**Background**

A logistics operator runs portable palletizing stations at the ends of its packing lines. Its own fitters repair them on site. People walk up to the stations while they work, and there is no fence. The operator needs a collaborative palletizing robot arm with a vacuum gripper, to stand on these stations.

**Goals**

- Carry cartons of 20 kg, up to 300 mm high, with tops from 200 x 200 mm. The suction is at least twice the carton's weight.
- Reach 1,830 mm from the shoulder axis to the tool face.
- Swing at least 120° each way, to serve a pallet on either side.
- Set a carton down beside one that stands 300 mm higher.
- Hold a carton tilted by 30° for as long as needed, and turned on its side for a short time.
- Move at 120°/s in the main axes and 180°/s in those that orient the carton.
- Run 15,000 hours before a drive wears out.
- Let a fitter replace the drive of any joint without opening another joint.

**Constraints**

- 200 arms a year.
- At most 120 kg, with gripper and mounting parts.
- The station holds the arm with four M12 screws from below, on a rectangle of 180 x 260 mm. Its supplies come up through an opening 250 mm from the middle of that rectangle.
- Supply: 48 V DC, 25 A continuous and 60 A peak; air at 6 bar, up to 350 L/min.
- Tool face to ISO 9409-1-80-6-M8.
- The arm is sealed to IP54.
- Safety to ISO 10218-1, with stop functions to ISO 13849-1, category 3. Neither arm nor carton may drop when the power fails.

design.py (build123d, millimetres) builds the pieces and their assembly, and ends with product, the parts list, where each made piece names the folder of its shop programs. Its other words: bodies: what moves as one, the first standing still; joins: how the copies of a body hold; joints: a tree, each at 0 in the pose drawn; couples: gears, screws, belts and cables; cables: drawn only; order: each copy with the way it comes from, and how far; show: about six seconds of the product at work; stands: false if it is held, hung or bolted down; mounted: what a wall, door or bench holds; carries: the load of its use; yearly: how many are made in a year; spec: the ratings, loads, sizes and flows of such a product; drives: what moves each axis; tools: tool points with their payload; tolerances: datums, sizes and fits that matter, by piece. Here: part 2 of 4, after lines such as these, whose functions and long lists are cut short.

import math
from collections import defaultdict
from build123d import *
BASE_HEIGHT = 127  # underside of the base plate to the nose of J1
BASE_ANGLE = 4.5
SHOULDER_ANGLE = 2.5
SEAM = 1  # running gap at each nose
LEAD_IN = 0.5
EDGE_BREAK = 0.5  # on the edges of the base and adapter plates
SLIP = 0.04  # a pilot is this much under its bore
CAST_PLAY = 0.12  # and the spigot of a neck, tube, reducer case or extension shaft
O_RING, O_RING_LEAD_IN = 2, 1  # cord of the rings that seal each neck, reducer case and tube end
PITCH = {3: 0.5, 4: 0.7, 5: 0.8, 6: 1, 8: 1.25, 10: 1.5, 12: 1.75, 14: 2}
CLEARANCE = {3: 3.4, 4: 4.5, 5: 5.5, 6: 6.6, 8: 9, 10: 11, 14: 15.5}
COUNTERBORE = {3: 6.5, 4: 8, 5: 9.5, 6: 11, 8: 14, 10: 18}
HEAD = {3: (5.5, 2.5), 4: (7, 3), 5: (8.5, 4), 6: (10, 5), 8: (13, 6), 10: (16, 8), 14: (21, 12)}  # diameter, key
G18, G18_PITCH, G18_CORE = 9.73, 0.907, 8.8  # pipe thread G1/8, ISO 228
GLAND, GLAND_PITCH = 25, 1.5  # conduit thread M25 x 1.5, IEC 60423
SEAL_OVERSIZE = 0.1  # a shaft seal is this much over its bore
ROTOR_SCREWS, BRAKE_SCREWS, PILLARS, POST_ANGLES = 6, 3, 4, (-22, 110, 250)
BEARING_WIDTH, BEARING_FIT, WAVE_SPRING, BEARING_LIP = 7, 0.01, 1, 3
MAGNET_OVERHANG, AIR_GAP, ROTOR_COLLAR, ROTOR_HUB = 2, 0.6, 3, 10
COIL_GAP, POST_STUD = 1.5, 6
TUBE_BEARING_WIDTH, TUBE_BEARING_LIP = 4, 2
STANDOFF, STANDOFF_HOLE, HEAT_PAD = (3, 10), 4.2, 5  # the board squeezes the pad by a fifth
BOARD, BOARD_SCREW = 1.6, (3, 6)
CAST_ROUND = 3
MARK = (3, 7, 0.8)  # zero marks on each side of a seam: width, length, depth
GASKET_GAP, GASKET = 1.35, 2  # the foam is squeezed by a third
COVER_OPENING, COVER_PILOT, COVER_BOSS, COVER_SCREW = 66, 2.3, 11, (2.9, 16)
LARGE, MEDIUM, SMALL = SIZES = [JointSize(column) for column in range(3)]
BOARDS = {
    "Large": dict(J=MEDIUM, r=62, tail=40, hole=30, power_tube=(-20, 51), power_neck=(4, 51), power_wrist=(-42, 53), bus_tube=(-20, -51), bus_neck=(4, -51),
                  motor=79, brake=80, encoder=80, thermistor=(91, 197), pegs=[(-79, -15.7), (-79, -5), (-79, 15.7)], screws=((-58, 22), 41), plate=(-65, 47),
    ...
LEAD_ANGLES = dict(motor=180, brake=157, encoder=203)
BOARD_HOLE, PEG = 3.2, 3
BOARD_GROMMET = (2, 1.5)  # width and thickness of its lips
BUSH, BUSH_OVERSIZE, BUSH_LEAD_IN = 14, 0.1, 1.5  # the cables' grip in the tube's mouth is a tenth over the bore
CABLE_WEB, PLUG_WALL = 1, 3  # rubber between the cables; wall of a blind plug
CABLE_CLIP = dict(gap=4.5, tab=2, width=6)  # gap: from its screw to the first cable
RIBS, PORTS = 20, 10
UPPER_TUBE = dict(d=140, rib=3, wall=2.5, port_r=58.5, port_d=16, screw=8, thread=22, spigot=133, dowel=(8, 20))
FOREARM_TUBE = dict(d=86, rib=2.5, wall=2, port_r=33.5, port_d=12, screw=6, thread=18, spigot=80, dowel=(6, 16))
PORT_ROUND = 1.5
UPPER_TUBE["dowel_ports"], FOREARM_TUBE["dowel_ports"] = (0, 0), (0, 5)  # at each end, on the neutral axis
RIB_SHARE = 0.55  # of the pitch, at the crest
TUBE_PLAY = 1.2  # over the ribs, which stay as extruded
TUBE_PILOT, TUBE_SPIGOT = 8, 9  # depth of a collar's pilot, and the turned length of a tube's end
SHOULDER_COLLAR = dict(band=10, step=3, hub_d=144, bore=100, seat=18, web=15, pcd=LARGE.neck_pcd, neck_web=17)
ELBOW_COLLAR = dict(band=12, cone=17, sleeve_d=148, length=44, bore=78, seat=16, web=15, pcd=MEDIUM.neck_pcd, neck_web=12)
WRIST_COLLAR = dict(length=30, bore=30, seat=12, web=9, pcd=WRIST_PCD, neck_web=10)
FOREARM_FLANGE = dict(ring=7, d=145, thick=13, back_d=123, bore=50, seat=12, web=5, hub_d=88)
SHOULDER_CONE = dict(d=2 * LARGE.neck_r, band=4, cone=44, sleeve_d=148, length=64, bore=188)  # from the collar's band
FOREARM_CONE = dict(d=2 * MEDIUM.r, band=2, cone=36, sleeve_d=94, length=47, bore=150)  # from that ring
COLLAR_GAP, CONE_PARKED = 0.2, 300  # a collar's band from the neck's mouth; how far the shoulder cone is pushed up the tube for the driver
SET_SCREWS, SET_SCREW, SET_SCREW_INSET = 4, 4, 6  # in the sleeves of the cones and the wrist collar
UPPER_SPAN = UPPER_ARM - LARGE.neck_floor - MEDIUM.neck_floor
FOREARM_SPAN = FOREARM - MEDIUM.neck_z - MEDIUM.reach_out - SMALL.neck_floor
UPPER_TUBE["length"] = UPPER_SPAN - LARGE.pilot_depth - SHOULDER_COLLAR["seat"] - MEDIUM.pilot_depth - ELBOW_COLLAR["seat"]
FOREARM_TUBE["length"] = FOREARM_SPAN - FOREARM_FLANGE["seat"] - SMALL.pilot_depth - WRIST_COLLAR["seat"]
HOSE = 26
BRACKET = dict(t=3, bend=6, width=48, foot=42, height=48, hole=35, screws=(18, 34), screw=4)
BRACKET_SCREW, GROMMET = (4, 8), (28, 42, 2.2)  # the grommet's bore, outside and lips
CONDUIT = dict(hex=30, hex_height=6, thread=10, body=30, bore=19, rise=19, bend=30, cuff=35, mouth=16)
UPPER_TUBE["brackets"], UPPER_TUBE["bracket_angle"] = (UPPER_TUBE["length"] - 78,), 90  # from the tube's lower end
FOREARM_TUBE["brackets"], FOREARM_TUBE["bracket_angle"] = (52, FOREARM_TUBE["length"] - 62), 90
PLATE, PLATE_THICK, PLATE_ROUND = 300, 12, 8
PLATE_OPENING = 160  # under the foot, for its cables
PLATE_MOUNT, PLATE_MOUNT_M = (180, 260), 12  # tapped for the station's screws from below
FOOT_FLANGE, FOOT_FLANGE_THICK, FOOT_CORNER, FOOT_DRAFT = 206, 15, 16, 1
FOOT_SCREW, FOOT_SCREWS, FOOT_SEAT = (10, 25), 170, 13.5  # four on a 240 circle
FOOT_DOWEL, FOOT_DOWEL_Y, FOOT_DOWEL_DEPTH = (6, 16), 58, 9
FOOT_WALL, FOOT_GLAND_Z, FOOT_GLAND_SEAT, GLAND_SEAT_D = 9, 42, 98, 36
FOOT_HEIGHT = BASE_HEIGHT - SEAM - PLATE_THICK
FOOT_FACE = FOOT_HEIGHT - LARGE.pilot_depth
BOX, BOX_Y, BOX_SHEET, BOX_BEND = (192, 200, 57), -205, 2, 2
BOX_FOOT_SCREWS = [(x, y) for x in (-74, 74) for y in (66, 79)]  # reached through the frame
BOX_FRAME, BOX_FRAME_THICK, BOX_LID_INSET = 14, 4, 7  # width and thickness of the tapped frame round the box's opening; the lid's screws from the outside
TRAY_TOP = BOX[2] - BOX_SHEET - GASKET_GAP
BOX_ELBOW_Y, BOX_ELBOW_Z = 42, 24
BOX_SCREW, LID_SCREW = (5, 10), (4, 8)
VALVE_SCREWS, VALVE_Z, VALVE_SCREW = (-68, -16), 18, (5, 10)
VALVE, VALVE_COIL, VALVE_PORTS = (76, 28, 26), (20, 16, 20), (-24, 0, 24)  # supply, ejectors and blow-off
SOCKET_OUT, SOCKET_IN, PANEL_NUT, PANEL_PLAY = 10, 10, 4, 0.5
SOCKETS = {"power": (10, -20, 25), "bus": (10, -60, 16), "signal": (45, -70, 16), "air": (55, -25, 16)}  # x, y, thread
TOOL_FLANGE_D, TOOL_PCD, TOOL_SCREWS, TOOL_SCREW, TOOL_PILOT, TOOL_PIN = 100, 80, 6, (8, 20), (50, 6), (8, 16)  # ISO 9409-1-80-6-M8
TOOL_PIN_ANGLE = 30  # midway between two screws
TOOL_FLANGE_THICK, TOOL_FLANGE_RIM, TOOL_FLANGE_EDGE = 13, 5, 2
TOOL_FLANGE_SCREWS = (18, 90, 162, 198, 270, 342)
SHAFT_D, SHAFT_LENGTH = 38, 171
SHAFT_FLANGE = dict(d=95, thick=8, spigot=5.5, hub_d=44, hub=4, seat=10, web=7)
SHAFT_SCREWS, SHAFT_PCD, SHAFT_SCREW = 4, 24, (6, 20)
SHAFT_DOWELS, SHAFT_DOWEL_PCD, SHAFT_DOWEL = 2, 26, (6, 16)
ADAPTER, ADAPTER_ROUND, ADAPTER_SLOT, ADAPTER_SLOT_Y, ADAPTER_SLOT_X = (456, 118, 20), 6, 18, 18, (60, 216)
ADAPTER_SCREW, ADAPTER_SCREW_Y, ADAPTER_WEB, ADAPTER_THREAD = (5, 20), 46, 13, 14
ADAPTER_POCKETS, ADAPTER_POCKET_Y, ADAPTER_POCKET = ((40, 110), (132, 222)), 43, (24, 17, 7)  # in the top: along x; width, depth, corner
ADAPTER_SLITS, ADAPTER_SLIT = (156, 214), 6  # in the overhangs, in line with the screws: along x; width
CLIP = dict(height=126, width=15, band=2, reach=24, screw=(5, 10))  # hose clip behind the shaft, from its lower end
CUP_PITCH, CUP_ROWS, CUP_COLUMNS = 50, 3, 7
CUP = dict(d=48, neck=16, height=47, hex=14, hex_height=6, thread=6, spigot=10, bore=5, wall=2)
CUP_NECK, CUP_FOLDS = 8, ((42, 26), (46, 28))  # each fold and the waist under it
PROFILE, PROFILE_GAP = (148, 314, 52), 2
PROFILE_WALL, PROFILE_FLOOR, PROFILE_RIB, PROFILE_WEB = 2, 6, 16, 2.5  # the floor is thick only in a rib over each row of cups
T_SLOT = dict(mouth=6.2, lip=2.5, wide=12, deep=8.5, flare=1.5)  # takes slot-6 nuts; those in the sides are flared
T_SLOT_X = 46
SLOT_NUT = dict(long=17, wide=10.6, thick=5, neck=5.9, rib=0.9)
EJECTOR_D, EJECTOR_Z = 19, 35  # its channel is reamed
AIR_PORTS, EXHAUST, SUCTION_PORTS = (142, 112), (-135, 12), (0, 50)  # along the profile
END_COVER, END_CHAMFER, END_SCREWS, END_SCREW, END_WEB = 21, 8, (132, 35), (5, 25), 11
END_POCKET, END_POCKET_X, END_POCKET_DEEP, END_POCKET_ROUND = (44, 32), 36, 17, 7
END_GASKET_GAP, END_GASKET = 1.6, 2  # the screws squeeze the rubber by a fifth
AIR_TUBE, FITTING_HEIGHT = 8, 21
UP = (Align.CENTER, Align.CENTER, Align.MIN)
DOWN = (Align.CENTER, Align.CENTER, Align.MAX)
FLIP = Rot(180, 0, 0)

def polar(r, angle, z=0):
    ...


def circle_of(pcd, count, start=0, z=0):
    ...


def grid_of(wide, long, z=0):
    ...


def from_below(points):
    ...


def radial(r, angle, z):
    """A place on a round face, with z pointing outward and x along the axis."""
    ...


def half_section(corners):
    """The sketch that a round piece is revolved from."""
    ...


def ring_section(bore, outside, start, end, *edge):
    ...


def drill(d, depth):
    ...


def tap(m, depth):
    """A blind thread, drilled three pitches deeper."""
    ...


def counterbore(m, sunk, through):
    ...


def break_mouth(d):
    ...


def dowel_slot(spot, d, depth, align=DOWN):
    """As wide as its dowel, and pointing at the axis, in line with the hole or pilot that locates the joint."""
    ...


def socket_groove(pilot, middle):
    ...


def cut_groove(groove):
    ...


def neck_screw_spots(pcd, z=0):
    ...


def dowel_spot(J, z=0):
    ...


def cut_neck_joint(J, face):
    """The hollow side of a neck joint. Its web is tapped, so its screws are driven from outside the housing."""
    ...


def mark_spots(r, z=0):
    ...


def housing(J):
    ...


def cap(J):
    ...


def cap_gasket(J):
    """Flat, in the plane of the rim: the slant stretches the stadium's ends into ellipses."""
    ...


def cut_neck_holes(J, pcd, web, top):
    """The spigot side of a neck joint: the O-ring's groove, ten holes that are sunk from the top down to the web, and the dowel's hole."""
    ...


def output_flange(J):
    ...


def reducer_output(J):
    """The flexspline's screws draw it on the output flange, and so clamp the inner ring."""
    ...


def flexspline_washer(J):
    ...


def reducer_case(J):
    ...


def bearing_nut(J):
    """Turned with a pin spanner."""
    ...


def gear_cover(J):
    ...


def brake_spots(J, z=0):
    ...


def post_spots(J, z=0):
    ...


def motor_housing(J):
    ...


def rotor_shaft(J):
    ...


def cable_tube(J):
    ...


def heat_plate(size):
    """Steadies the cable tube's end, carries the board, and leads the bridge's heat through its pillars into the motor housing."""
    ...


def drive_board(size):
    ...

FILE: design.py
def windings(J):
    inner, outer = J.motor_gap_d + 2.6, J.motor[0] - 2 * J.motor_rim
    with BuildPart() as part:
        for z, way in ((J.stack_start, -1), (J.stack_end, 1)):
            tip = z + way * J.motor_coil
            revolve(half_section([(inner, z), (outer, z), (outer, tip, 1.5), (inner, tip, 1.5)]), Axis.Z)
            with Locations((0, 0, tip)), PolarLocations((inner + outer) / 4, J.motor_slots):
                Box((outer - inner) / 2 + 2, 1.2, 1.5 * J.motor_coil, mode=Mode.SUBTRACT)
    return part.part


def magnet_rotor(J):
    outer = J.motor_gap_d - 2 * AIR_GAP
    with BuildPart() as part:
        revolve(ring_section(J.motor_bore, outer, J.magnet_start, J.magnet_end), Axis.Z)
        with Locations((0, 0, J.magnet_start)), PolarLocations(outer / 2, J.motor_poles):
            Box((outer - J.motor_bore) / 2, 0.5, J.magnet_end - J.magnet_start, align=UP, mode=Mode.SUBTRACT)
    return part.part


def bearing_ring(bore, outside, width, inner):
    """The row of balls is drawn as a bead on the inner ring"""
    pitch, ball = (bore + outside) / 2, width / 2 - 0.1
    gap = 0.6 * ball
    with BuildPart() as part:
        revolve(ring_section(*((bore, pitch - gap) if inner else (pitch + gap, outside)), 0, width, 0.3), Axis.Z)
        with Locations((0, 0, width / 2)):
            Torus(pitch / 2, ball / 2 + (0 if inner else 0.04), mode=Mode.ADD if inner else Mode.SUBTRACT)
    return part.part


def rotor_bearing(J, inner):
    return bearing_ring(*J.bearing, BEARING_WIDTH, inner)


def tube_bearing(size, inner):
    return bearing_ring(*BOARDS[size]["J"].tube_bearing, TUBE_BEARING_WIDTH, inner)


def heat_pad(size):
    with BuildPart() as part:
        Box(*BOARDS[size]["pad"][1:], HEAT_PAD, align=UP)
    return part.part


def wave_spring(J):
    """A waved washer 0.4 thick, drawn as a flat ring of its fitted height"""
    with BuildPart() as part:
        revolve(ring_section(J.bearing[1] - 4, J.bearing[1] - 0.3, J.hub_z, J.hub_z + WAVE_SPRING), Axis.Z)
    return part.part


def brake_sizes(J):
    """Diameter of hub and disc, and where the disc begins and ends."""
    return J.bearing[0] + 4, J.brake_pcd - 9, J.rear + 3, J.rear + 6


def brake_body(J):
    """Flange, armature and coil as one solid, drawn released"""
    hub, disc, start, end = brake_sizes(J)
    bore, spigot, back = hub + 0.6, J.bearing[1] - 4 - SLIP, J.rear + J.brake[1]
    with BuildPart() as part:
        revolve(half_section([
            (bore, J.rear - 1.5), (spigot, J.rear - 1.5), (spigot, J.rear), (J.brake[0], J.rear), (J.brake[0], start), (J.brake[0] - 1, start),
            (J.brake[0] - 1, end + 3), (J.brake[0], end + 3), (J.brake[0], back, 0.8), (bore, back), (bore, end + 0.1), (disc + 1, end + 0.1),
            (disc + 1, start - 0.1), (bore, start - 0.1)]), Axis.Z)
        with Locations(*brake_spots(J, back)):
            drill(J.brake_screw[0] + 0.3, J.brake[1])
    return part.part


def cut_shaft_bore(J, start, end):
    with BuildSketch(Plane.XY.offset(start)) as sketch:
        Circle(J.bearing[0] / 2)
        Rectangle(J.bearing[0], J.shaft_flats, mode=Mode.INTERSECT)
    extrude(sketch.sketch, end - start, mode=Mode.SUBTRACT)


def brake_disc(J):
    hub, disc, start, end = brake_sizes(J)
    with BuildPart() as part:
        revolve(half_section([(0, J.hub_z), (hub, J.hub_z, 0.3), (hub, start), (disc, start), (disc, end), (hub, end), (hub, J.motor_code),
                              (0, J.motor_code)]), Axis.Z)
        cut_shaft_bore(J, J.hub_z, J.motor_code)
    return part.part


def motor_code_ring(J):
    with BuildPart() as part:
        with Locations((0, 0, J.motor_code)):
            Cylinder(J.code_d / 2, J.code_width, align=UP)
        cut_shaft_bore(J, J.motor_code, J.shaft_end)
    return part.part


def output_code_ring(J):
    with BuildPart() as part:
        revolve(ring_section(J.tube_seat, J.code_d, J.output_code, J.output_code + J.code_width, 0.2), Axis.Z)
    return part.part


def reader_socket(J):
    return polar(J.code_d / 2 + 6, LEAD_ANGLES["encoder"], J.reader + BOARD)


def encoder_reader(J):
    """A ring on three ears with a keyed socket. It has two separate heads, opposite one another, and each reads both code rings."""
    with BuildPart() as part:
        with BuildSketch(Plane.XY.offset(J.reader)):
            Circle(J.code_d / 2 + 10)
            with Locations(*[Rot(0, 0, angle) * Pos(J.post_r / 2, 0) for angle in POST_ANGLES]):
                SlotCenterToCenter(J.post_r, 8)
            Circle(J.tube[0] / 2 + 3, mode=Mode.SUBTRACT)
            with Locations(*post_spots(J)):
                Circle(BOARD_HOLE / 2, mode=Mode.SUBTRACT)
        extrude(amount=BOARD)
        with Locations(*circle_of(J.code_d - 6, 2, 0, J.reader + BOARD / 2)):
            Box(5, 5, BOARD + 2)
        with Locations(Location(reader_socket(J), LEAD_ANGLES["encoder"])):
            Box(5, 12, 5, align=UP)
    return part.part


def lip_seal(bore, outside, wide):
    """Rubber-covered ring whose lip runs on the bore; its open side is toward +z."""
    wall, outside = (outside - bore) / 6, outside + SEAL_OVERSIZE
    with BuildPart() as part:
        revolve(half_section([(bore + wall, 0), (outside, 0, 0.3), (outside, wide, 0.3), (outside - 2 * wall, wide), (outside - 2 * wall, 0.25 * wide),
                              (bore + 2 * wall, 0.25 * wide), (bore + 2 * wall, 0.85 * wide), (bore + 0.75 * wall, 0.85 * wide), (bore - 0.4, 0.6 * wide),
                              (bore + wall, 0.25 * wide)]), Axis.Z)
    return part.part


# ================================================================ links
def tube_section(T):
    """Ribs outside, closed screw ports inside."""
    crest, root, core = T["d"] / 2, T["d"] / 2 - T["rib"], (T["screw"] - PITCH[T["screw"]]) / 2
    groove = math.pi * T["d"] / RIBS * (1 - RIB_SHARE)
    with BuildSketch() as sketch:
        Circle(crest)
        with PolarLocations(root, RIBS, 180 / RIBS):
            Polygon((0, -groove / 2 + T["rib"] / 2), (2 * T["rib"], -groove / 2 - T["rib"] / 2), (2 * T["rib"], groove / 2 + T["rib"] / 2),
                    (0, groove / 2 - T["rib"] / 2), align=None, mode=Mode.SUBTRACT)
        Circle(root - T["wall"], mode=Mode.SUBTRACT)
        with PolarLocations(T["port_r"], PORTS):
            Circle(T["port_d"] / 2)
        fillet([vertex for vertex in sketch.vertices() if abs(math.hypot(vertex.X, vertex.Y) - root + T["wall"]) < 0.01 and vertex.Y], PORT_ROUND)
        with PolarLocations(T["port_r"], PORTS):
            Circle(core, mode=Mode.SUBTRACT)
    return sketch.sketch


def port_spots(T, z=0):
    return circle_of(2 * T["port_r"], PORTS, 0, z)


def tube_screw_spots(T, end, z=0):
    """Nine ports at each end of a tube take screws, and the tenth a dowel."""
    return [spot for k, spot in enumerate(port_spots(T, z)) if k != T["dowel_ports"][end]]


def tube_dowel_spot(T, end, z=0):
    return port_spots(T, z)[T["dowel_ports"][end]]


def tube_end_cut(T):
    """What the lathe takes off an end that lies at z = 0."""
    spigot = T["spigot"] - CAST_PLAY
    return [(spigot - 2 * O_RING_LEAD_IN, 0), (spigot, O_RING_LEAD_IN), (spigot, TUBE_SPIGOT), (T["d"] + 2, TUBE_SPIGOT), (T["d"] + 2, 0)]


def bracket_screw_heights(T):
    return [z + along for z in T["brackets"] for along in BRACKET["screws"]]


def ribbed_tube(T):
    with BuildPart() as part:
        extrude(tube_section(T), T["length"])
        for end in (Location(), Pos(0, 0, T["length"]) * FLIP):
            revolve(end * half_section(tube_end_cut(T)), Axis.Z, mode=Mode.SUBTRACT)
        with Locations(*from_below(tube_screw_spots(T, 0)), *tube_screw_spots(T, 1, T["length"])):
            drill(T["screw"], T["thread"])
        with Locations(*from_below([tube_dowel_spot(T, 0)]), tube_dowel_spot(T, 1, T["length"])):
            drill(T["dowel"][0], T["dowel"][1] / 2 + 0.5)
        with Locations(*[radial(T["d"] / 2, T["bracket_angle"], z) for z in bracket_screw_heights(T)]):
            drill(BRACKET["screw"], T["rib"] + T["wall"] + 1)
    return part.part


def make_upper_tube():
    return ribbed_tube(UPPER_TUBE)


def make_forearm_tube():
    return ribbed_tube(FOREARM_TUBE)


def collar_outline(J, T, C):
    """Spigot for the neck, band, and a pilot for the tube's turned end. The shoulder's has a step for its cone, the others a sleeve over the ribs."""
    mouth, seat, socket = J.pilot_depth + COLLAR_GAP, J.pilot_depth + C["seat"], T["d"] + TUBE_PLAY
    if C is SHOULDER_COLLAR:
        band, top, step_d = mouth + C["band"], neck_screw_top(J, C), SHOULDER_CONE["bore"] - CAST_PLAY
        outside = [(2 * J.neck_r, band, LEAD_IN), (step_d, band), (step_d, top, LEAD_IN), (C["hub_d"], top), (C["hub_d"], seat + TUBE_PILOT, LEAD_IN)]
    else:
        end = J.pilot_depth + C["length"]
        taper = [(2 * J.neck_r, mouth + C["band"]), (C["sleeve_d"], mouth + C["cone"])] if "cone" in C else []
        outside = [*taper, (C.get("sleeve_d", 2 * J.neck_r), end, 1), (socket, end, LEAD_IN), (socket, seat + TUBE_PILOT)]
    return [(C["bore"], 0, 1), (J.pilot - CAST_PLAY, 0, LEAD_IN), (J.pilot - CAST_PLAY, mouth), (2 * J.neck_r, mouth, LEAD_IN), *outside,
            (T["spigot"], seat + TUBE_PILOT, LEAD_IN), (T["spigot"], seat), (C["bore"], seat, 1)]


def neck_screw_top(J, C):
    """The face that a collar's neck screws are sunk in: at the shoulder it lies round the tube, at elbow and wrist inside it."""
    return J.pilot_depth + (COLLAR_GAP + C["band"] + C["step"] if C is SHOULDER_COLLAR else C["seat"])


def collar_groove(J, T, C):
    return socket_groove(T["spigot"], J.pilot_depth + C["seat"] + TUBE_PILOT / 2)


def cut_tube_holes(T, seat, web, turn):
    """The holes for a tube's screws and dowel, from a face at z = 0; each collar has its dowel's hole toward +x."""
    with Locations(*[Pos(*spot) * turn for spot in port_spots(T)]):
        drill(COUNTERBORE[T["screw"]], seat - web)
    for spots, d in ((tube_screw_spots(T, 0), CLEARANCE[T["screw"]]), ([tube_dowel_spot(T, 0)], T["dowel"][0])):
        with Locations(*[Pos(*spot) * turn for spot in spots]):
            drill(d, seat)


def set_screw_places(r, z):
    return [radial(r, 360 * k / SET_SCREWS, z) for k in range(SET_SCREWS)]


def cut_set_screws(T, outside, end):
    with Locations(*set_screw_places(outside / 2, end - SET_SCREW_INSET)):
        drill(SET_SCREW, (outside - T["d"]) / 2 + 1)


def collar(J, T, C):
    with BuildPart() as part:
        revolve(half_section(collar_outline(J, T, C)), Axis.Z)
        cut_neck_holes(J, C["pcd"], C["neck_web"], neck_screw_top(J, C))
        cut_groove(collar_groove(J, T, C))
        cut_tube_holes(T, J.pilot_depth + C["seat"], C["web"], FLIP)
        if C is WRIST_COLLAR:
            cut_set_screws(T, 2 * J.neck_r, J.pilot_depth + C["length"])
    return part.part


ELBOW_JOINT = (MEDIUM, UPPER_TUBE, ELBOW_COLLAR)
SHOULDER_JOINT = (LARGE, UPPER_TUBE, SHOULDER_COLLAR)
WRIST_JOINT = (SMALL, FOREARM_TUBE, WRIST_COLLAR)


def make_shoulder_collar():
    return collar(*SHOULDER_JOINT)


def make_elbow_collar():
    return collar(*ELBOW_JOINT)


def make_wrist_collar():
    return collar(*WRIST_JOINT)


def forearm_flange_outline():
    F, pilot, bore = FOREARM_FLANGE, FOREARM_TUBE["spigot"], FOREARM_FLANGE["bore"]
    hub, rim, ring = -F["seat"] - TUBE_PILOT, MEDIUM.pilot_depth, MEDIUM.pilot_depth - F["ring"]
    return [(pilot, hub, LEAD_IN), (F["hub_d"], hub, LEAD_IN), (F["hub_d"], -F["thick"]), (F["back_d"], -F["thick"]), (F["d"], -2), (F["d"], ring),
            (2 * MEDIUM.r, ring, LEAD_IN), (2 * MEDIUM.r, rim, LEAD_IN), (MEDIUM.pilot, rim, O_RING_LEAD_IN), (MEDIUM.pilot, 0),
            (bore, 0, 1), (bore, -F["seat"], 1), (pilot, -F["seat"])]


FOREARM_GROOVE = socket_groove(FOREARM_TUBE["spigot"], -FOREARM_FLANGE["seat"] - TUBE_PILOT / 2)


def make_forearm_flange():
    """Joins the tube to J4's output. Its rim stands between nose and cone."""
    F = FOREARM_FLANGE
    with BuildPart() as part:
        revolve(half_section(forearm_flange_outline()), Axis.Z)
        with Locations(*neck_screw_spots(MEDIUM.neck_pcd)):
            drill(MEDIUM.neck_m, F["thick"])
        with Locations(dowel_spot(MEDIUM)):
            drill(MEDIUM.dowel[0], MEDIUM.dowel[1] / 2 + 0.5)
        cut_groove(FOREARM_GROOVE)
        cut_tube_holes(FOREARM_TUBE, F["seat"], F["web"], Location())
    return part.part


def cone_outline(T, C):
    """From its wide end."""
    socket = T["d"] + TUBE_PLAY
    return [(C["bore"], 0, LEAD_IN), (C["d"], 0, LEAD_IN), (C["d"], C["band"]), (C["sleeve_d"], C["cone"]), (C["sleeve_d"], C["length"], 1),
            (socket, C["length"], LEAD_IN), (socket, C["cone"] + 0.5), (C["bore"], C["band"] + 1.5)]


def cone(T, C):
    """Slides on its tube, and covers the screws at the tube's root."""
    with BuildPart() as part:
        revolve(half_section(cone_outline(T, C)), Axis.Z)
        cut_set_screws(T, C["sleeve_d"], C["length"])
    return part.part


def make_shoulder_cone():
    return cone(UPPER_TUBE, SHOULDER_CONE)


def make_forearm_cone():
    return cone(FOREARM_TUBE, FOREARM_CONE)


def bend_section(t, r, flat, leg):
    """A sheet that runs along x on y = 0 up to the outside of its bend at x = 0, then up along y."""
    with BuildSketch() as sketch:
        Polygon((-flat, 0), (0, 0), (0, leg), (-t, leg), (-t, t), (-flat, t), align=None)
        fillet(sketch.vertices().sort_by_distance((0, 0, 0))[0], r + t)
        fillet(sketch.vertices().sort_by_distance((-t, t, 0))[0], r)
    return sketch.sketch


def bracket_window():
    """Width, height and middle of the window under the hose."""
    return 22, 9, 22


def make_hose_bracket():
    """The foot runs along +x, the hose along x through the upright."""
    B = BRACKET
    with BuildPart() as part:
        extrude(Plane((0, 0, 0), x_dir=(-1, 0, 0), z_dir=(0, 1, 0)) * bend_section(B["t"], B["bend"], B["foot"], B["height"]), B["width"] / 2, both=True)
        with BuildSketch(Plane.YZ):
            with Locations((0, B["height"])):
                Circle(B["width"] / 2)
        extrude(amount=B["t"])
        with BuildSketch(Plane.YZ):
            with Locations((0, B["height"])):
                Circle(B["hole"] / 2)
            with Locations((0, bracket_window()[2])):
                SlotOverall(*bracket_window()[:2])
        extrude(amount=B["t"], mode=Mode.SUBTRACT)
        with Locations(*[(x, 0, B["t"]) for x in B["screws"]]):
            drill(CLEARANCE[B["screw"]], B["t"])
    return part.part


# ================================================================ base
def foot_dowel_spots(z=0):
    return [(side * (FOOT_FLANGE / 2 - 8), side * FOOT_DOWEL_Y, z) for side in (1, -1)]


def box_foot_spots(z=0):
    return [(x, BOX_Y + y, z) for x, y in BOX_FOOT_SCREWS]


def make_base_plate():
    with BuildPart() as part:
        with BuildSketch():
            RectangleRounded(PLATE, PLATE, PLATE_ROUND)
            Circle(PLATE_OPENING / 2, mode=Mode.SUBTRACT)
        extrude(amount=PLATE_THICK)
        chamfer(part.faces().filter_by(Axis.Z).edges(), EDGE_BREAK)
        for spots, d in ((grid_of(FOOT_SCREWS, FOOT_SCREWS, PLATE_THICK), FOOT_SCREW[0]), (grid_of(*PLATE_MOUNT, PLATE_THICK), PLATE_MOUNT_M),
                         (foot_dowel_spots(PLATE_THICK), FOOT_DOWEL[0]), (box_foot_spots(PLATE_THICK), BOX_SCREW[0])):
            with Locations(*spots):
                drill(d, PLATE_THICK)
    return part.part


def foot_skin(stock=0):
    taper = math.tan(math.radians(FOOT_DRAFT))
    with BuildPart() as skin:
        with BuildSketch(Plane.XY.offset(-stock)):
            RectangleRounded(FOOT_FLANGE + 4 * stock * taper, FOOT_FLANGE + 4 * stock * taper, FOOT_CORNER + 2 * stock * taper)
        extrude(amount=FOOT_FLANGE_THICK + stock, taper=2 * FOOT_DRAFT)
        with Locations((0, 0, 0)):
            Cone(LARGE.r + FOOT_HEIGHT * taper, LARGE.r - stock * taper, FOOT_HEIGHT + stock, align=UP)
    return skin.part


def foot_room(low=0):
    with BuildPart() as room:
        with Locations((0, 0, low)):
            Cylinder(LARGE.r - FOOT_WALL, FOOT_FACE - LARGE.web - low, align=UP)
        fillet(room.edges().sort_by(Axis.Z)[-1], 2 * CAST_ROUND)
    return room.part


FOOT_GLAND = radial(FOOT_GLAND_SEAT, 90, FOOT_GLAND_Z)


def make_foot():
    hole, slot = foot_dowel_spots()
    with BuildPart() as part:
        add(foot_skin())
        add(foot_room(), mode=Mode.SUBTRACT)
        cut_neck_joint(LARGE, Plane.XY.offset(FOOT_FACE))
        with Locations(*mark_spots(LARGE.r, FOOT_HEIGHT)):
            drill(*MARK[:2])
        with Locations(*grid_of(FOOT_SCREWS, FOOT_SCREWS, FOOT_FLANGE_THICK)):
            counterbore(FOOT_SCREW[0], FOOT_FLANGE_THICK - FOOT_SEAT, FOOT_FLANGE_THICK)
        with Locations(*from_below([hole])):
            drill(FOOT_DOWEL[0], FOOT_DOWEL_DEPTH)
        dowel_slot(slot, FOOT_DOWEL[0], FOOT_DOWEL_DEPTH, UP)
        with Locations(FOOT_GLAND):  # for the conduit
            Cylinder(GLAND_SEAT_D / 2, 6, align=UP, mode=Mode.SUBTRACT)
            drill(GLAND, FOOT_WALL + 2)
    return part.part


def box_lid_spots(z=0):
    """At the corners and in the middle of each side."""
    x, y = BOX[0] / 2 - BOX_LID_INSET, BOX[1] / 2 - BOX_LID_INSET
    return [(i * x, k * y, z) for i in (-1, 0, 1) for k in (-1, 0, 1) if i or k]


def box_block(inset=0, roof=0):
    """The tray's outside, or its inside at the sheet's inset and under the frame."""
    with BuildPart() as block:
        with Locations((0, 0, inset)):
            Box(BOX[0] - 2 * inset, BOX[1] - 2 * inset, TRAY_TOP - inset - roof, align=UP)
        fillet(block.faces().sort_by(Axis.Z)[0].edges(), BOX_SHEET + BOX_BEND - inset)
    return block.part


def box_side(x_side, y, z):
    """A place on the outside of the tray's left (-1) or right (1) wall."""
    return Plane((x_side * BOX[0] / 2, y, z), x_dir=(0, 1, 0), z_dir=(x_side, 0, 0)).location


def make_box_tray():
    """Floor and four walls, welded at the corners, with a frame welded in at their top for the lid's gasket and screws."""
    with BuildPart() as part:
        add(box_block())
        with Locations((0, 0, TRAY_TOP)):
            Box(BOX[0] - 2 * BOX_FRAME, BOX[1] - 2 * BOX_FRAME, 4 * BOX_FRAME_THICK, mode=Mode.SUBTRACT)
        add(box_block(BOX_SHEET, BOX_FRAME_THICK), mode=Mode.SUBTRACT)
        holes = [(box_side(side, BOX_ELBOW_Y, BOX_ELBOW_Z), GLAND + PANEL_PLAY) for side in (1, -1)]
        holes += [(box_side(-1, y, VALVE_Z), CLEARANCE[VALVE_SCREW[0]]) for y in VALVE_SCREWS]
        holes += [(Pos(x, y, BOX_SHEET), CLEARANCE[BOX_SCREW[0]]) for x, y in BOX_FOOT_SCREWS]
        holes += [(Pos(x, y, BOX_SHEET), d + PANEL_PLAY) for x, y, d in SOCKETS.values()]
        for place, d in holes:
            with Locations(place):
                drill(d, BOX_SHEET)
        with Locations(*box_lid_spots(TRAY_TOP)):
            drill(LID_SCREW[0], BOX_FRAME_THICK)
    return part.part


def make_box_lid():
    with BuildPart() as part:
        with BuildSketch():
            RectangleRounded(BOX[0], BOX[1], BOX_BEND)
            with Locations(*box_lid_spots()):
                Circle(CLEARANCE[LID_SCREW[0]] / 2, mode=Mode.SUBTRACT)
        extrude(amount=BOX_SHEET)
    return part.part


def make_box_gasket():
    with BuildPart() as part:
        with BuildSketch():
            RectangleRounded(BOX[0], BOX[1], BOX_BEND)
            Rectangle(BOX[0] - 2 * BOX_FRAME, BOX[1] - 2 * BOX_FRAME, mode=Mode.SUBTRACT)
            with Locations(*box_lid_spots()):
                Circle(CLEARANCE[LID_SCREW[0]] / 2, mode=Mode.SUBTRACT)
        extrude(amount=GASKET)
    return part.part


# ================================================================ tool
def tool_screw_spots(z=0):
    return circle_of(TOOL_PCD, TOOL_SCREWS, 0, z)


def tool_pin_spot(z=0):
    return polar(TOOL_PCD / 2, TOOL_PIN_ANGLE, z)


def tool_flange_screw_spots(z=0):
    return [polar(SMALL.neck_pcd / 2, angle, z) for angle in TOOL_FLANGE_SCREWS]


def tool_flange_outline():
    face, (pilot, deep) = -TOOL_FLANGE_THICK, TOOL_PILOT
    return [(pilot, face, LEAD_IN), (TOOL_FLANGE_D, face, LEAD_IN), (TOOL_FLANGE_D, TOOL_FLANGE_RIM, TOOL_FLANGE_EDGE),
            (SMALL.pilot, TOOL_FLANGE_RIM, O_RING_LEAD_IN), (SMALL.pilot, 0), (20, 0, LEAD_IN), (20, face + deep, LEAD_IN), (pilot, face + deep)]


def make_tool_flange():
    with BuildPart() as part:
        revolve(half_section(tool_flange_outline()), Axis.Z)
        for spots, d in ((tool_flange_screw_spots(), SMALL.neck_m), (tool_screw_spots(), TOOL_SCREW[0]), ([tool_pin_spot()], TOOL_PIN[0])):
            with Locations(*spots):
                drill(d, TOOL_FLANGE_THICK)
        with Locations(dowel_spot(SMALL)):
            drill(SMALL.dowel[0], SMALL.dowel[1] / 2 + 0.5)
    return part.part


def shaft_flange_outline():
    """The spigot stands below z = 0, the shaft's seat above."""
    F, pilot, spigot = SHAFT_FLANGE, TOOL_PILOT[0] - SLIP, -SHAFT_FLANGE["spigot"]
    top = F["thick"] + F["hub"]
    return [(0, spigot), (pilot, spigot, LEAD_IN), (pilot, 0), (F["d"], 0, LEAD_IN), (F["d"], F["thick"], LEAD_IN), (F["hub_d"] + 4, F["thick"]),
            (F["hub_d"] - 2, top), (SHAFT_D, top, LEAD_IN), (SHAFT_D, F["seat"]), (0, F["seat"])]


def shaft_screw_spots(z=0):
    return circle_of(SHAFT_PCD, SHAFT_SCREWS, 45, z)


def shaft_dowel_spots(z=0):
    return circle_of(SHAFT_DOWEL_PCD, SHAFT_DOWELS, 0, z)


def make_shaft_flange():
    F, spigot = SHAFT_FLANGE, -SHAFT_FLANGE["spigot"]
    with BuildPart() as part:
        revolve(half_section(shaft_flange_outline()), Axis.Z)
        with Locations(*from_below(shaft_screw_spots(spigot))):
            counterbore(SHAFT_SCREW[0], F["seat"] - F["web"] - spigot, F["seat"] - spigot)
        with Locations(*tool_screw_spots(F["thick"])):
            drill(CLEARANCE[TOOL_SCREW[0]], F["thick"])
        dowel_slot(polar(TOOL_PCD / 2, -TOOL_PIN_ANGLE, F["thick"]), TOOL_PIN[0], F["thick"])
        with Locations(*shaft_dowel_spots(F["seat"])):
            drill(SHAFT_DOWEL[0], F["seat"] - spigot)
    return part.part


def extension_shaft_outline():
    return [(0, 0), (SHAFT_D - CAST_PLAY, 0, LEAD_IN), (SHAFT_D - CAST_PLAY, SHAFT_LENGTH, LEAD_IN), (0, SHAFT_LENGTH)]


SHAFT_THREAD, SHAFT_DOWEL_DEPTH = SHAFT_SCREW[1] - SHAFT_FLANGE["web"] + 2, SHAFT_DOWEL[1] / 2 + 0.5
CLIP_SEAT = radial((SHAFT_D - CAST_PLAY) / 2, 90, CLIP["height"])


def make_extension_shaft():
    """At each end a hole and a slot take the flange's two dowels, which carry the torque."""
    with BuildPart() as part:
        revolve(half_section(extension_shaft_outline()), Axis.Z)
        with Locations(*from_below(shaft_screw_spots()), *shaft_screw_spots(SHAFT_LENGTH)):
            tap(SHAFT_SCREW[0], SHAFT_THREAD)
        for z, align in ((0, UP), (SHAFT_LENGTH, DOWN)):
            hole, slot = shaft_dowel_spots(z)
            with Locations(hole):
                Cylinder(SHAFT_DOWEL[0] / 2, SHAFT_DOWEL_DEPTH, align=align, mode=Mode.SUBTRACT)
            dowel_slot(slot, SHAFT_DOWEL[0], SHAFT_DOWEL_DEPTH, align)
        with Locations(CLIP_SEAT):
            tap(*CLIP["screw"])
    return part.part


PROFILE_X = (PROFILE[0] + PROFILE_GAP) / 2


def adapter_screw_spots(z=0):
    return [spot for x in (PROFILE_X - T_SLOT_X, PROFILE_X + T_SLOT_X) for spot in grid_of(2 * x, 2 * ADAPTER_SCREW_Y, z)]


def adapter_slots():
    """Middle of each lightening slot, and their length over all."""
    return [spot[:2] for spot in grid_of(sum(ADAPTER_SLOT_X), 2 * ADAPTER_SLOT_Y)], ADAPTER_SLOT_X[1] - ADAPTER_SLOT_X[0]


def adapter_slits():
    return [spot[:2] for spot in grid_of(sum(ADAPTER_SLITS), 2 * ADAPTER_SCREW_Y)], ADAPTER_SLITS[1] - ADAPTER_SLITS[0]


def adapter_pockets():
    """For each size of lightening pocket, the four middles and the length."""
    return [([spot[:2] for spot in grid_of(start + end, 2 * ADAPTER_POCKET_Y)], end - start) for start, end in ADAPTER_POCKETS]


def make_adapter_plate():
    top = ADAPTER[2]
    with BuildPart() as part:
        with BuildSketch():
            RectangleRounded(*ADAPTER[:2], ADAPTER_ROUND)
            for (middles, long), across in ((adapter_slots(), ADAPTER_SLOT), (adapter_slits(), ADAPTER_SLIT)):
                with Locations(*middles):
                    SlotOverall(long, across, mode=Mode.SUBTRACT)
        extrude(amount=top)
        wide, deep, corner = ADAPTER_POCKET
        with BuildSketch(Plane.XY.offset(top)):
            for spots, length in adapter_pockets():
                with Locations(*spots):
                    RectangleRounded(length, wide, corner)
        extrude(amount=-deep, mode=Mode.SUBTRACT)
        with Locations((0, 0, top)):
            drill(*TOOL_PILOT)
        (underside,), floors, _, (upper,) = part.faces().filter_by(Axis.Z).group_by(Axis.Z)
        slits = [edge for floor in floors for wire in floor.inner_wires() for edge in wire.edges()]
        chamfer([*underside.edges(), *slits, *upper.edges()], EDGE_BREAK)
        with Locations(*tool_screw_spots(top)):
            tap(TOOL_SCREW[0], ADAPTER_THREAD)
        with Locations(polar(TOOL_PCD / 2, -TOOL_PIN_ANGLE, top)):
            drill(TOOL_PIN[0], TOOL_PIN[1] / 2 + 0.5)
        with Locations(*adapter_screw_spots(top)):
            counterbore(ADAPTER_SCREW[0], top - ADAPTER_WEB, top)
            break_mouth(COUNTERBORE[ADAPTER_SCREW[0]])
    return part.part


def end_screw_spots(z=0):
    return grid_of(*END_SCREWS, z)

def profile_section(channel=EJECTOR_D):
    """Two vacuum chambers, the ejector's channel, four T-slots and four screw ports, about the section's middle."""
    wide, _, high = PROFILE
    wall, S = PROFILE_WALL, T_SLOT
    slots = [Pos(x, high / 2) for x in (-T_SLOT_X, T_SLOT_X)] + [Pos(side * wide / 2, 0) * Rot(0, 0, -90 * side) for side in (1, -1)]
    hanging = (Align.CENTER, Align.MAX)
    with BuildSketch() as sketch:
        RectangleRounded(wide, high, 1.5)
        Rectangle(wide - 2 * wall, high - 2 * wall, mode=Mode.SUBTRACT)
        with Locations((0, (PROFILE_FLOOR - high) / 2)), GridLocations(CUP_PITCH, 0, CUP_ROWS, 1):
            Rectangle(PROFILE_RIB, PROFILE_FLOOR)
        Rectangle(PROFILE_WEB, high)
        with Locations((0, EJECTOR_Z - high / 2)):
            Circle(EJECTOR_D / 2 + wall)
            Rectangle(EJECTOR_D - 2, high - EJECTOR_Z, align=(Align.CENTER, Align.MIN))
            Circle(channel / 2, mode=Mode.SUBTRACT)
        for x, y, _ in end_screw_spots():
            with Locations((x + math.copysign(1, x), y + math.copysign(1.25, y))):
                RectangleRounded(12, 12.5, 2)
        with Locations((0, (PROFILE_FLOOR - high) / 2)), GridLocations(wide - PROFILE_RIB - 2 * wall, 0, 2, 1):
            Rectangle(PROFILE_RIB, PROFILE_FLOOR)
        with Locations(*end_screw_spots()):
            Circle((END_SCREW[0] - PITCH[END_SCREW[0]]) / 2, mode=Mode.SUBTRACT)
        with Locations(*slots):
            Rectangle(S["wide"] + 4, S["deep"] + 2, align=hanging)
            Rectangle(S["mouth"], S["deep"], align=hanging, mode=Mode.SUBTRACT)
            with Locations((0, -S["lip"])):
                Rectangle(S["wide"], S["deep"] - S["lip"], align=hanging, mode=Mode.SUBTRACT)
        with Locations(*slots[2:]):
            Trapezoid(S["mouth"] + 2 * S["flare"], S["flare"], 45, rotation=180, align=(Align.CENTER, Align.MIN), mode=Mode.SUBTRACT)
    return sketch.sketch


def cup_spots():
    return [((i - CUP_ROWS // 2) * CUP_PITCH, (k - CUP_COLUMNS // 2) * CUP_PITCH, 0) for i in range(CUP_ROWS) for k in range(CUP_COLUMNS)]


def profile_end(side):
    """The end face at +y or -y, with z pointing outward."""
    return Plane((0, side * PROFILE[1] / 2, PROFILE[2] / 2), x_dir=(-side, 0, 0), z_dir=(0, side, 0)).location


EJECTOR_MOUTH = (0, EJECTOR_Z - PROFILE[2] / 2, 0)  # in an end face
CUP_HOLE_DEPTH, END_THREAD = 14, 16  # the middle row's holes join the two chambers


def make_gripper_profile():
    _, long, high = PROFILE
    with BuildPart() as part:
        extrude(Plane.XZ * Pos(0, high / 2) * profile_section(), long / 2, both=True)
        with Locations(*from_below(cup_spots())):
            drill(G18, PROFILE_FLOOR + 3)
            drill(G18_CORE, CUP_HOLE_DEPTH)
        with Locations(*from_below([(0, y, 0) for y in SUCTION_PORTS])):
            drill(G18_CORE, EJECTOR_Z - 4)
        with Locations(*[(0, y, high) for y in AIR_PORTS]):
            drill(G18, high - EJECTOR_Z - 4)
        with Locations((0, EXHAUST[0], high)):
            drill(EXHAUST[1], high - EJECTOR_Z - 4)
        with Locations(profile_end(1), profile_end(-1)):
            with Locations(*end_screw_spots()):
                drill(END_SCREW[0], END_THREAD)
            with Locations(EJECTOR_MOUTH):
                Cone(EJECTOR_D / 2, EJECTOR_D / 2 + O_RING_LEAD_IN, O_RING_LEAD_IN, align=DOWN, mode=Mode.SUBTRACT)
    return part.part


def make_end_cover():
    with BuildPart() as part:
        Box(PROFILE[0], PROFILE[2], END_COVER, align=UP)
        chamfer(part.faces().sort_by(Axis.Z)[-1].edges().filter_by(Axis.Y), END_CHAMFER)
        with BuildSketch():
            with Locations((END_POCKET_X, 0), (-END_POCKET_X, 0)):
                RectangleRounded(*END_POCKET, END_POCKET_ROUND)
        extrude(amount=END_POCKET_DEEP, mode=Mode.SUBTRACT)
        with Locations(*end_screw_spots(END_COVER)):
            counterbore(END_SCREW[0], END_COVER - END_WEB, END_COVER)
    return part.part


def make_end_gasket():
    with BuildPart() as part:
        with BuildSketch():
            RectangleRounded(PROFILE[0], PROFILE[2], 1.5)
            with Locations((END_POCKET_X, 0), (-END_POCKET_X, 0)):
                RectangleRounded(*END_POCKET, END_POCKET_ROUND, mode=Mode.SUBTRACT)
            with Locations(*end_screw_spots()):
                Circle(CLEARANCE[END_SCREW[0]] / 2, mode=Mode.SUBTRACT)
        extrude(amount=END_GASKET)
    return part.part


# ================================================================ the pieces of the three joint sizes
def make_large_housing():
    return housing(LARGE)


def make_medium_housing():
    return housing(MEDIUM)


def make_small_housing():
    return housing(SMALL)


def make_large_cap():
    return cap(LARGE)


def make_medium_cap():
    return cap(MEDIUM)


def make_small_cap():
    return cap(SMALL)


def make_large_cap_gasket():
    return cap_gasket(LARGE)


def make_medium_cap_gasket():
    return cap_gasket(MEDIUM)


def make_small_cap_gasket():
    return cap_gasket(SMALL)


def make_large_output_flange():
    return output_flange(LARGE)


def make_medium_output_flange():
    return output_flange(MEDIUM)


def make_small_output_flange():
    return output_flange(SMALL)


def make_large_reducer_case():
    return reducer_case(LARGE)


def make_medium_reducer_case():
    return reducer_case(MEDIUM)


def make_small_reducer_case():
    return reducer_case(SMALL)


def make_large_reducer_output():
    return reducer_output(LARGE)


def make_medium_reducer_output():
    return reducer_output(MEDIUM)


def make_small_reducer_output():
    return reducer_output(SMALL)


def make_large_bearing_nut():
    return bearing_nut(LARGE)


def make_medium_bearing_nut():
    return bearing_nut(MEDIUM)


def make_small_bearing_nut():
    return bearing_nut(SMALL)


def make_large_flexspline_washer():
    return flexspline_washer(LARGE)


def make_medium_flexspline_washer():
    return flexspline_washer(MEDIUM)


def make_small_flexspline_washer():
    return flexspline_washer(SMALL)


def make_large_gear_cover():
    return gear_cover(LARGE)


def make_medium_gear_cover():
    return gear_cover(MEDIUM)


def make_small_gear_cover():
    return gear_cover(SMALL)


def make_large_motor_housing():
    return motor_housing(LARGE)


def make_medium_motor_housing():
    return motor_housing(MEDIUM)


def make_small_motor_housing():
    return motor_housing(SMALL)


def make_large_rotor_shaft():
    return rotor_shaft(LARGE)


def make_medium_rotor_shaft():
    return rotor_shaft(MEDIUM)


def make_small_rotor_shaft():
    return rotor_shaft(SMALL)


def make_large_cable_tube():
    return cable_tube(LARGE)


def make_medium_cable_tube():
    return cable_tube(MEDIUM)


def make_small_cable_tube():
    return cable_tube(SMALL)


def make_large_heat_plate():
    return heat_plate("Large")


def make_small_heat_plate():
    return heat_plate("Small")


def make_large_drive_board():
    return drive_board("Large")


def make_small_drive_board():
    return drive_board("Small")


# ================================================================ standard parts and fittings
def thread(male, d, start, end, pitch=None):
    return {"male": male, "d": d, "pitch": pitch or PITCH[d], "from": list(start), "to": list(end)}


def hexagon(across_flats, z, height):
    with BuildSketch(Plane.XY.offset(z)) as sketch:
        RegularPolygon(across_flats / 2, 6, major_radius=False)
    return extrude(sketch.sketch, height, mode=Mode.PRIVATE)


def shank(m, length):
    return [(m, 0), (m, -length, min(0.12 * m, 0.6)), (0, -length)]


def cap_screw(m, length):
    """ISO 4762"""
    head, key = HEAD[m]
    with BuildPart() as part:
        revolve(half_section([(0, m), (head, m, 0.09 * m), (head, 0), *shank(m, length)]), Axis.Z)
        add(hexagon(key, m, -0.55 * m), mode=Mode.SUBTRACT)
    return part.part


def button_screw(m, length):
    """ISO 7380"""
    head, high = 1.9 * m, 0.55 * m
    with BuildPart() as part:
        revolve(half_section([(0, high), (0.42 * head, high), (0.9 * head, 0.4 * high), (head, 0.15 * high), (head, 0), *shank(m, length)]), Axis.Z)
        add(hexagon(HEAD[m - 1][1], high, -0.6 * high), mode=Mode.SUBTRACT)
    return part.part


def set_screw(length):
    """ISO 4026"""
    with BuildPart() as part:
        revolve(half_section([(0, 0), *shank(SET_SCREW, length)]), Axis.Z)
        add(hexagon(SET_SCREW / 2, 0, -1.5), mode=Mode.SUBTRACT)
    return part.part


def make_cover_screw():
    d, length = COVER_SCREW
    with BuildPart() as part:
        revolve(half_section([(0, 2.4), (3.6, 2.4), (5.5, 1.4), (5.5, 0), (d, 0), (d, 2.3 - length), (0.6, -length), (0, -length)]), Axis.Z)
        with Locations((0, 0, 2.4), Pos(0, 0, 2.4) * Rot(0, 0, 90)):
            Box(3, 0.7, 1.3, align=DOWN, mode=Mode.SUBTRACT)
    return part.part


def dowel(d, length):
    """ISO 2338"""
    with BuildPart() as part:
        revolve(half_section([(0, 0), (d, 0, d / 10), (d, length, d / 10), (0, length)]), Axis.Z)
    return part.part


def post(m, across_flats, length):
    with BuildPart() as part:
        add(hexagon(across_flats, 0, length))
        revolve(half_section([(0, 0), *shank(m, POST_STUD)]), Axis.Z)
        with Locations((0, 0, length)):
            drill(m, POST_STUD + 1)
    return part.part


def make_standoff():
    with BuildPart() as part:
        revolve(ring_section(STANDOFF[0], STANDOFF_HOLE, 0, STANDOFF[1]), Axis.Z)
    return part.part


def o_ring(bore):
    """ISO 3601"""
    with BuildPart() as part:
        Torus((bore + O_RING) / 2, O_RING / 2)
    return part.part


def make_slot_nut():
    """Its shoulders bear under the slot's lips on z = 0; the slot runs along x."""
    N = SLOT_NUT
    with BuildPart() as part:
        Box(N["long"], N["wide"], N["thick"], align=DOWN)
        chamfer(part.faces().sort_by(Axis.Z)[0].edges().filter_by(Axis.X), 1.8)
        Box(N["long"], N["neck"], N["rib"], align=UP)
        with Locations((0, 0, N["rib"])):
            drill(ADAPTER_SCREW[0], N["rib"] + N["thick"])
    return part.part


def grommet(bore, outside, lip, hole, t):
    with BuildPart() as part:
        revolve(half_section([(bore, lip, 0.5), (outside, lip, 0.9), (outside, 0), (hole, 0), (hole, -t), (outside, -t), (outside, -t - lip, 0.9),
                              (bore, -t - lip, 0.5)]), Axis.Z)
    return part.part


def make_grommet():
    return grommet(*GROMMET, BRACKET["hole"], BRACKET["t"])


def cable_span(J):
    return 2 * J.leads[0] + J.leads[1] + 2 * CABLE_WEB


def cable_row(J):
    """Diameter and place in their row of the two power cores and the bus cable, where they run side by side."""
    (core, bus), half = J.leads, cable_span(J) / 2
    return {"plus": (core, half - core / 2), "minus": (core, half - 1.5 * core - CABLE_WEB), "bus": (bus, bus / 2 - half)}


def cut_cable_holes(J):
    """They are moulded a tenth under the cables' size, and drawn as the cables stretch them."""
    for d, aside in cable_row(J).values():
        with Locations((0, -aside, 0)):
            Cylinder(d / 2, 4 * BUSH, mode=Mode.SUBTRACT)


def board_grommet(hole):
    """Only guides the cables, which turn freely in it"""
    wide, lip = BOARD_GROMMET
    return grommet(0.8 * hole, hole + 2 * wide, lip, hole, BOARD)


def cable_clip(J):
    """Grips the cables at the end of their loop, so that no twist reaches the plugs. They run along z, and its tab lies toward +y"""
    C, half = CABLE_CLIP, cable_span(J) / 2
    with BuildPart() as part:
        with BuildSketch():
            SlotOverall(2 * half + 2 * CABLE_WEB, J.leads[1] + 2 * CABLE_WEB, rotation=90)
            Rectangle(C["tab"], half + C["gap"] + C["width"] / 2, align=(Align.CENTER, Align.MIN))
        extrude(amount=C["width"] / 2, both=True)
        cut_cable_holes(J)
        with Locations(Pos(0, half + C["gap"], 0) * Rot(0, 90, 0)):
            Cylinder(CLEARANCE[BOARD_SCREW[0]] / 2, C["tab"], mode=Mode.SUBTRACT)
    return part.part


def cable_bush(bore, J=None):
    """Seals the tube's mouth and grips the cables on the output's side"""
    d = bore * (1 + BUSH_OVERSIZE)
    with BuildPart() as part:
        revolve(half_section([(0, 0), (d, 0, LEAD_IN), (d, BUSH, BUSH_LEAD_IN), (0, BUSH)]), Axis.Z)
        if J:
            cut_cable_holes(J)
        else:
            with Locations((0, 0, BUSH)):
                drill(bore - 2 * PLUG_WALL, BUSH - PLUG_WALL)
    return part.part


def make_hose_clip():
    """The tab lies on z = 0, and the hose runs along y"""
    C = CLIP
    with BuildPart() as part:
        with BuildSketch(Plane.XZ):
            with Locations((-C["reach"], 0)):
                Rectangle(C["reach"] + C["width"] / 2, C["band"], align=Align.MIN)
            with Locations((-C["reach"], HOSE / 2 + C["band"])):
                Circle(HOSE / 2 + C["band"] - 0.1)
                Circle(HOSE / 2, mode=Mode.SUBTRACT)
        extrude(amount=C["width"] / 2, both=True)
        with Locations((0, 0, C["band"])):
            drill(CLEARANCE[C["screw"][0]], C["band"])
    return part.part


def make_cup_fitting():
    """The hexagon seats on z = 0 and the cup hangs below. The valve that shuts an uncovered cup is drawn as a plain bore"""
    C = CUP
    with BuildPart() as part:
        add(hexagon(C["hex"], 0, -C["hex_height"]))
        revolve(half_section([(0, C["thread"]), (G18, C["thread"], 0.5), (G18, 0), (C["spigot"], -C["hex_height"]),
                              (C["spigot"], -C["hex_height"] - CUP_NECK, 0.5), (0, -C["hex_height"] - CUP_NECK)]), Axis.Z)
        Cylinder(C["bore"] / 2, 2 * C["height"], mode=Mode.SUBTRACT)
    return part.part


def make_suction_cup():
    C = CUP
    top = -C["hex_height"]
    pitch = (C["height"] - CUP_NECK) / 3
    outside = [(C["neck"], top), (C["neck"], top - CUP_NECK)]
    for k, (fold, waist) in enumerate(CUP_FOLDS):
        z = top - CUP_NECK - k * pitch
        outside += [(fold, z - 0.55 * pitch), (fold, z - 0.7 * pitch), (waist, z - 1.1 * pitch)]
    outside += [(C["d"], top - C["height"] + 1.5), (C["d"], top - C["height"])]
    inside = [(C["spigot"], z) for _, z in outside[:2]] + [(d - 3 * C["wall"], z) for d, z in outside[2:-2]] + [(C["d"] - C["wall"], top - C["height"])]
    with BuildPart() as part:
        revolve(half_section(outside + inside[::-1]), Axis.Z)
    return part.part


def make_ejector():
    """Along z from the profile's middle; three grooves take the air, the suction and the exhaust. Its nozzles and O-rings are left out"""
    d, half = EJECTOR_D - 0.1, PROFILE[1] / 2 - 0.3
    grooves = [(EXHAUST[0] - 10, EXHAUST[0] + 10), (SUCTION_PORTS[0] - 15, AIR_PORTS[1] + 8), (AIR_PORTS[0] - 8, AIR_PORTS[0] + 8)]
    side = [corner for start, end in grooves for corner in ((d, start), (d - 5, start), (d - 5, end), (d, end))]
    with BuildPart() as part:
        revolve(half_section([(0, -half), (d, -half, 1), *side, (d, half, 1), (0, half), (0, half - 5), (8, half - 5), (8, 5 - half), (0, 5 - half)]), Axis.Z)
        with Locations(*[Pos(0, 0, z) * Rot(0, 90, 0) for z in (EXHAUST[0], *SUCTION_PORTS, AIR_PORTS[0])]):
            Cylinder(3, d, mode=Mode.SUBTRACT)
    return part.part


def make_air_fitting():
    with BuildPart() as part:
        add(hexagon(14, 0, 5))
        revolve(half_section([(6, 2.5), (AIR_TUBE + 0.2, 2.5), (AIR_TUBE + 0.2, FITTING_HEIGHT), (12, FITTING_HEIGHT, 0.3), (12, 19.5), (10, 19.5), (10, 18.5),
                              (13.8, 18.5, 0.6), (13.8, 0), (G18, 0), (G18, -6, 0.5), (6, -6)]), Axis.Z)
        with Locations((0, 0, FITTING_HEIGHT)):
            drill(AIR_TUBE + 0.2, FITTING_HEIGHT - 2.5)
            drill(6, FITTING_HEIGHT + 6)
    return part.part


def conduit_thread():
    """Hexagon and thread of a conduit fitting, which seats on z = 0."""
    add(hexagon(CONDUIT["hex"], 0, CONDUIT["hex_height"]))
    Cylinder(GLAND / 2, CONDUIT["thread"], align=DOWN)


def make_conduit_elbow():
    """It leaves the wall along z and turns toward x."""
    C = CONDUIT
    mouth = Plane((C["bend"], 0, C["rise"] + C["bend"]), z_dir=(1, 0, 0))
    with BuildPart() as part:
        conduit_thread()
        for d, start, mode in ((C["body"], 0, Mode.ADD), (C["bore"], -C["thread"], Mode.SUBTRACT)):
            with Locations((0, 0, start)):
                Cylinder(d / 2, C["rise"] - start, align=UP, mode=mode)
            with BuildSketch(Plane.XY.offset(C["rise"])):
                Circle(d / 2)
            revolve(axis=Axis((C["bend"], 0, C["rise"]), (0, 1, 0)), revolution_arc=90, mode=mode)
        revolve(mouth.location * half_section([(C["bore"], 0), (C["cuff"], 0, 1.5), (C["cuff"], C["mouth"], 1.5), (HOSE + 0.5, C["mouth"]), (HOSE + 0.5, 3),
                                               (C["bore"], 3)]), Axis(mouth.origin, mouth.z_dir))
    return part.part


def make_conduit_gland():
    C = CONDUIT
    top = C["hex_height"] + C["mouth"] + 4
    with BuildPart() as part:
        conduit_thread()
        revolve(half_section([(0, C["hex_height"]), (C["body"], C["hex_height"]), (C["cuff"], C["hex_height"] + 4), (C["cuff"], top, 1.5), (0, top)]), Axis.Z)
        with Locations((0, 0, top)):
            drill(HOSE + 0.5, C["mouth"] - 3)
            drill(C["bore"], top + C["thread"])
    return part.part


def panel_nut(d):
    with BuildPart() as part:
        add(hexagon(d + 5, 0, PANEL_NUT))
        Cylinder(d / 2, PANEL_NUT, align=UP, mode=Mode.SUBTRACT)
    return part.part


def panel_socket(d, keyed=True):
    """The flange seats outside on z = 0; the leads, or the air, leave at -z"""
    with BuildPart() as part:
        revolve(half_section([(0, 2), (d - 5, 2), (d - 5, SOCKET_OUT), (d - 1, SOCKET_OUT, 0.5), (d - 1, 2), (d + 5, 2, 0.4), (d + 5, 0), (d, 0),
                              (d, -SOCKET_IN, 0.6), (0, -SOCKET_IN)]), Axis.Z)
        if keyed:
            with Locations((d / 2 - 2.5, 0, 2)):
                Box(2, 2, SOCKET_OUT - 3, align=UP)
        else:
            Cylinder(AIR_TUBE / 2 + 0.1, 3 * SOCKET_IN, mode=Mode.SUBTRACT)
    return part.part


def valve_screw_spots(z=0):
    return [(side * (VALVE_SCREWS[1] - VALVE_SCREWS[0]) / 2, 0, z) for side in (1, -1)]


def make_valve_block():
    """Its back lies on the wall at z = 0. Two coils stand on it, and three push-in ports face the room"""
    with BuildPart() as part:
        Box(*VALVE, align=UP)
        fillet(part.edges().filter_by(Axis.X), 1.5)
        with Locations(*[(x, VALVE[1] / 2 + VALVE_COIL[1] / 2, 3) for x in VALVE_PORTS[1:]]):
            Box(*VALVE_COIL, align=UP)
        with Locations(*[(x, 0, VALVE[2]) for x in VALVE_PORTS]):
            Cylinder(7, 5, align=UP)
            Cylinder(AIR_TUBE / 2 + 0.1, 20, mode=Mode.SUBTRACT)
        with Locations(*from_below(valve_screw_spots())):
            drill(5, 11)
    return part.part


# ================================================================ where everything stands
def output_of(frame, J, angle=0):
    """The face of a joint's output flange."""
    return frame * Rot(0, 0, angle) * Pos(0, 0, -J.reach_out)


def neck_of(frame, J):
    return frame * J.neck_face().location


def housing_on(face, J):
    """The joint whose neck bears on that face."""
    return face * J.neck_face().location.inverse()


ARM = Rot(0, 0, BASE_ANGLE)
FOOT_AT = Pos(0, 0, PLATE_THICK)
J1 = ARM * Pos(0, 0, BASE_HEIGHT)
OUT1 = output_of(J1, LARGE, -BASE_ANGLE)
OUT2 = neck_of(J1, LARGE)
J2 = OUT2 * Pos(0, 0, LARGE.reach_out) * Rot(0, 0, SHOULDER_ANGLE)
SHOULDER_AT = neck_of(J2, LARGE)
SHOULDER_CONE_AT = SHOULDER_AT * Pos(0, 0, LARGE.pilot_depth + COLLAR_GAP + SHOULDER_COLLAR["band"])
UPPER_TUBE_AT = SHOULDER_AT * Pos(0, 0, LARGE.pilot_depth + SHOULDER_COLLAR["seat"])
ELBOW_AT = SHOULDER_AT * Pos(0, 0, UPPER_SPAN) * FLIP
J3 = housing_on(ELBOW_AT, MEDIUM)
OUT3 = output_of(J3, MEDIUM, 90 - SHOULDER_ANGLE)
J4 = housing_on(OUT3, MEDIUM)
OUT4 = output_of(J4, MEDIUM)
FOREARM_CONE_AT = J4 * Pos(0, 0, -SEAM - FOREARM_FLANGE["ring"]) * FLIP
FOREARM_TUBE_AT = OUT4 * Pos(0, 0, -FOREARM_FLANGE["seat"]) * FLIP
WRIST_AT = OUT4 * Pos(0, 0, -FOREARM_SPAN) * Rot(0, 0, 180)
J5 = housing_on(WRIST_AT, SMALL)
OUT5 = output_of(J5, SMALL, -90)
J6 = housing_on(OUT5, SMALL)
OUT6 = output_of(J6, SMALL)
TOOL_AT = OUT6 * Pos(0, 0, -TOOL_FLANGE_THICK) * FLIP
SHAFT_END_AT = TOOL_AT * Pos(0, 0, SHAFT_LENGTH + 2 * SHAFT_FLANGE["seat"]) * Rot(0, 180, 0)
SHAFT_AT = SHAFT_END_AT * Pos(0, 0, SHAFT_FLANGE["seat"])
ADAPTER_AT = SHAFT_END_AT * Pos(0, 0, -ADAPTER[2])
PROFILES_AT = [ADAPTER_AT * Pos(x, 0, -PROFILE[2]) for x in (-PROFILE_X, PROFILE_X)]
BOX_AT = Pos(0, BOX_Y, PLATE_THICK)
VALVE_AT = BOX_AT * box_side(-1, sum(VALVE_SCREWS) / 2, VALVE_Z) * Pos(0, 0, -BOX_SHEET) * FLIP
ELBOWS_AT = [BOX_AT * box_side(side, BOX_ELBOW_Y, BOX_ELBOW_Z) for side in (-1, 1)]
SOCKETS_AT = {name: BOX_AT * Pos(x, y, 0) * FLIP for name, (x, y, _) in SOCKETS.items()}
GLAND_AT = FOOT_AT * FOOT_GLAND
UPPER_BRACKETS, FOREARM_BRACKETS = [[at * radial(T["d"] / 2, T["bracket_angle"], z) for z in T["brackets"]]
                                    for at, T in ((UPPER_TUBE_AT, UPPER_TUBE), (FOREARM_TUBE_AT, FOREARM_TUBE))]
CLIP_AT = SHAFT_AT * CLIP_SEAT
WORLD = Location()

AXES = {  # size, housing, output flange, the links that carry these two, degrees a second
    "J1": (LARGE, J1, OUT1, "shoulder", "base", 120),
    "J2": (LARGE, J2, OUT2, "upper arm", "shoulder", 120),
    "J3": (MEDIUM, J3, OUT3, "upper arm", "elbow", 120),
    "J4": (MEDIUM, J4, OUT4, "elbow", "forearm", 180),
    "J5": (SMALL, J5, OUT5, "forearm", "wrist", 180),
    "J6": (SMALL, J6, OUT6, "wrist", "tool", 180),
}
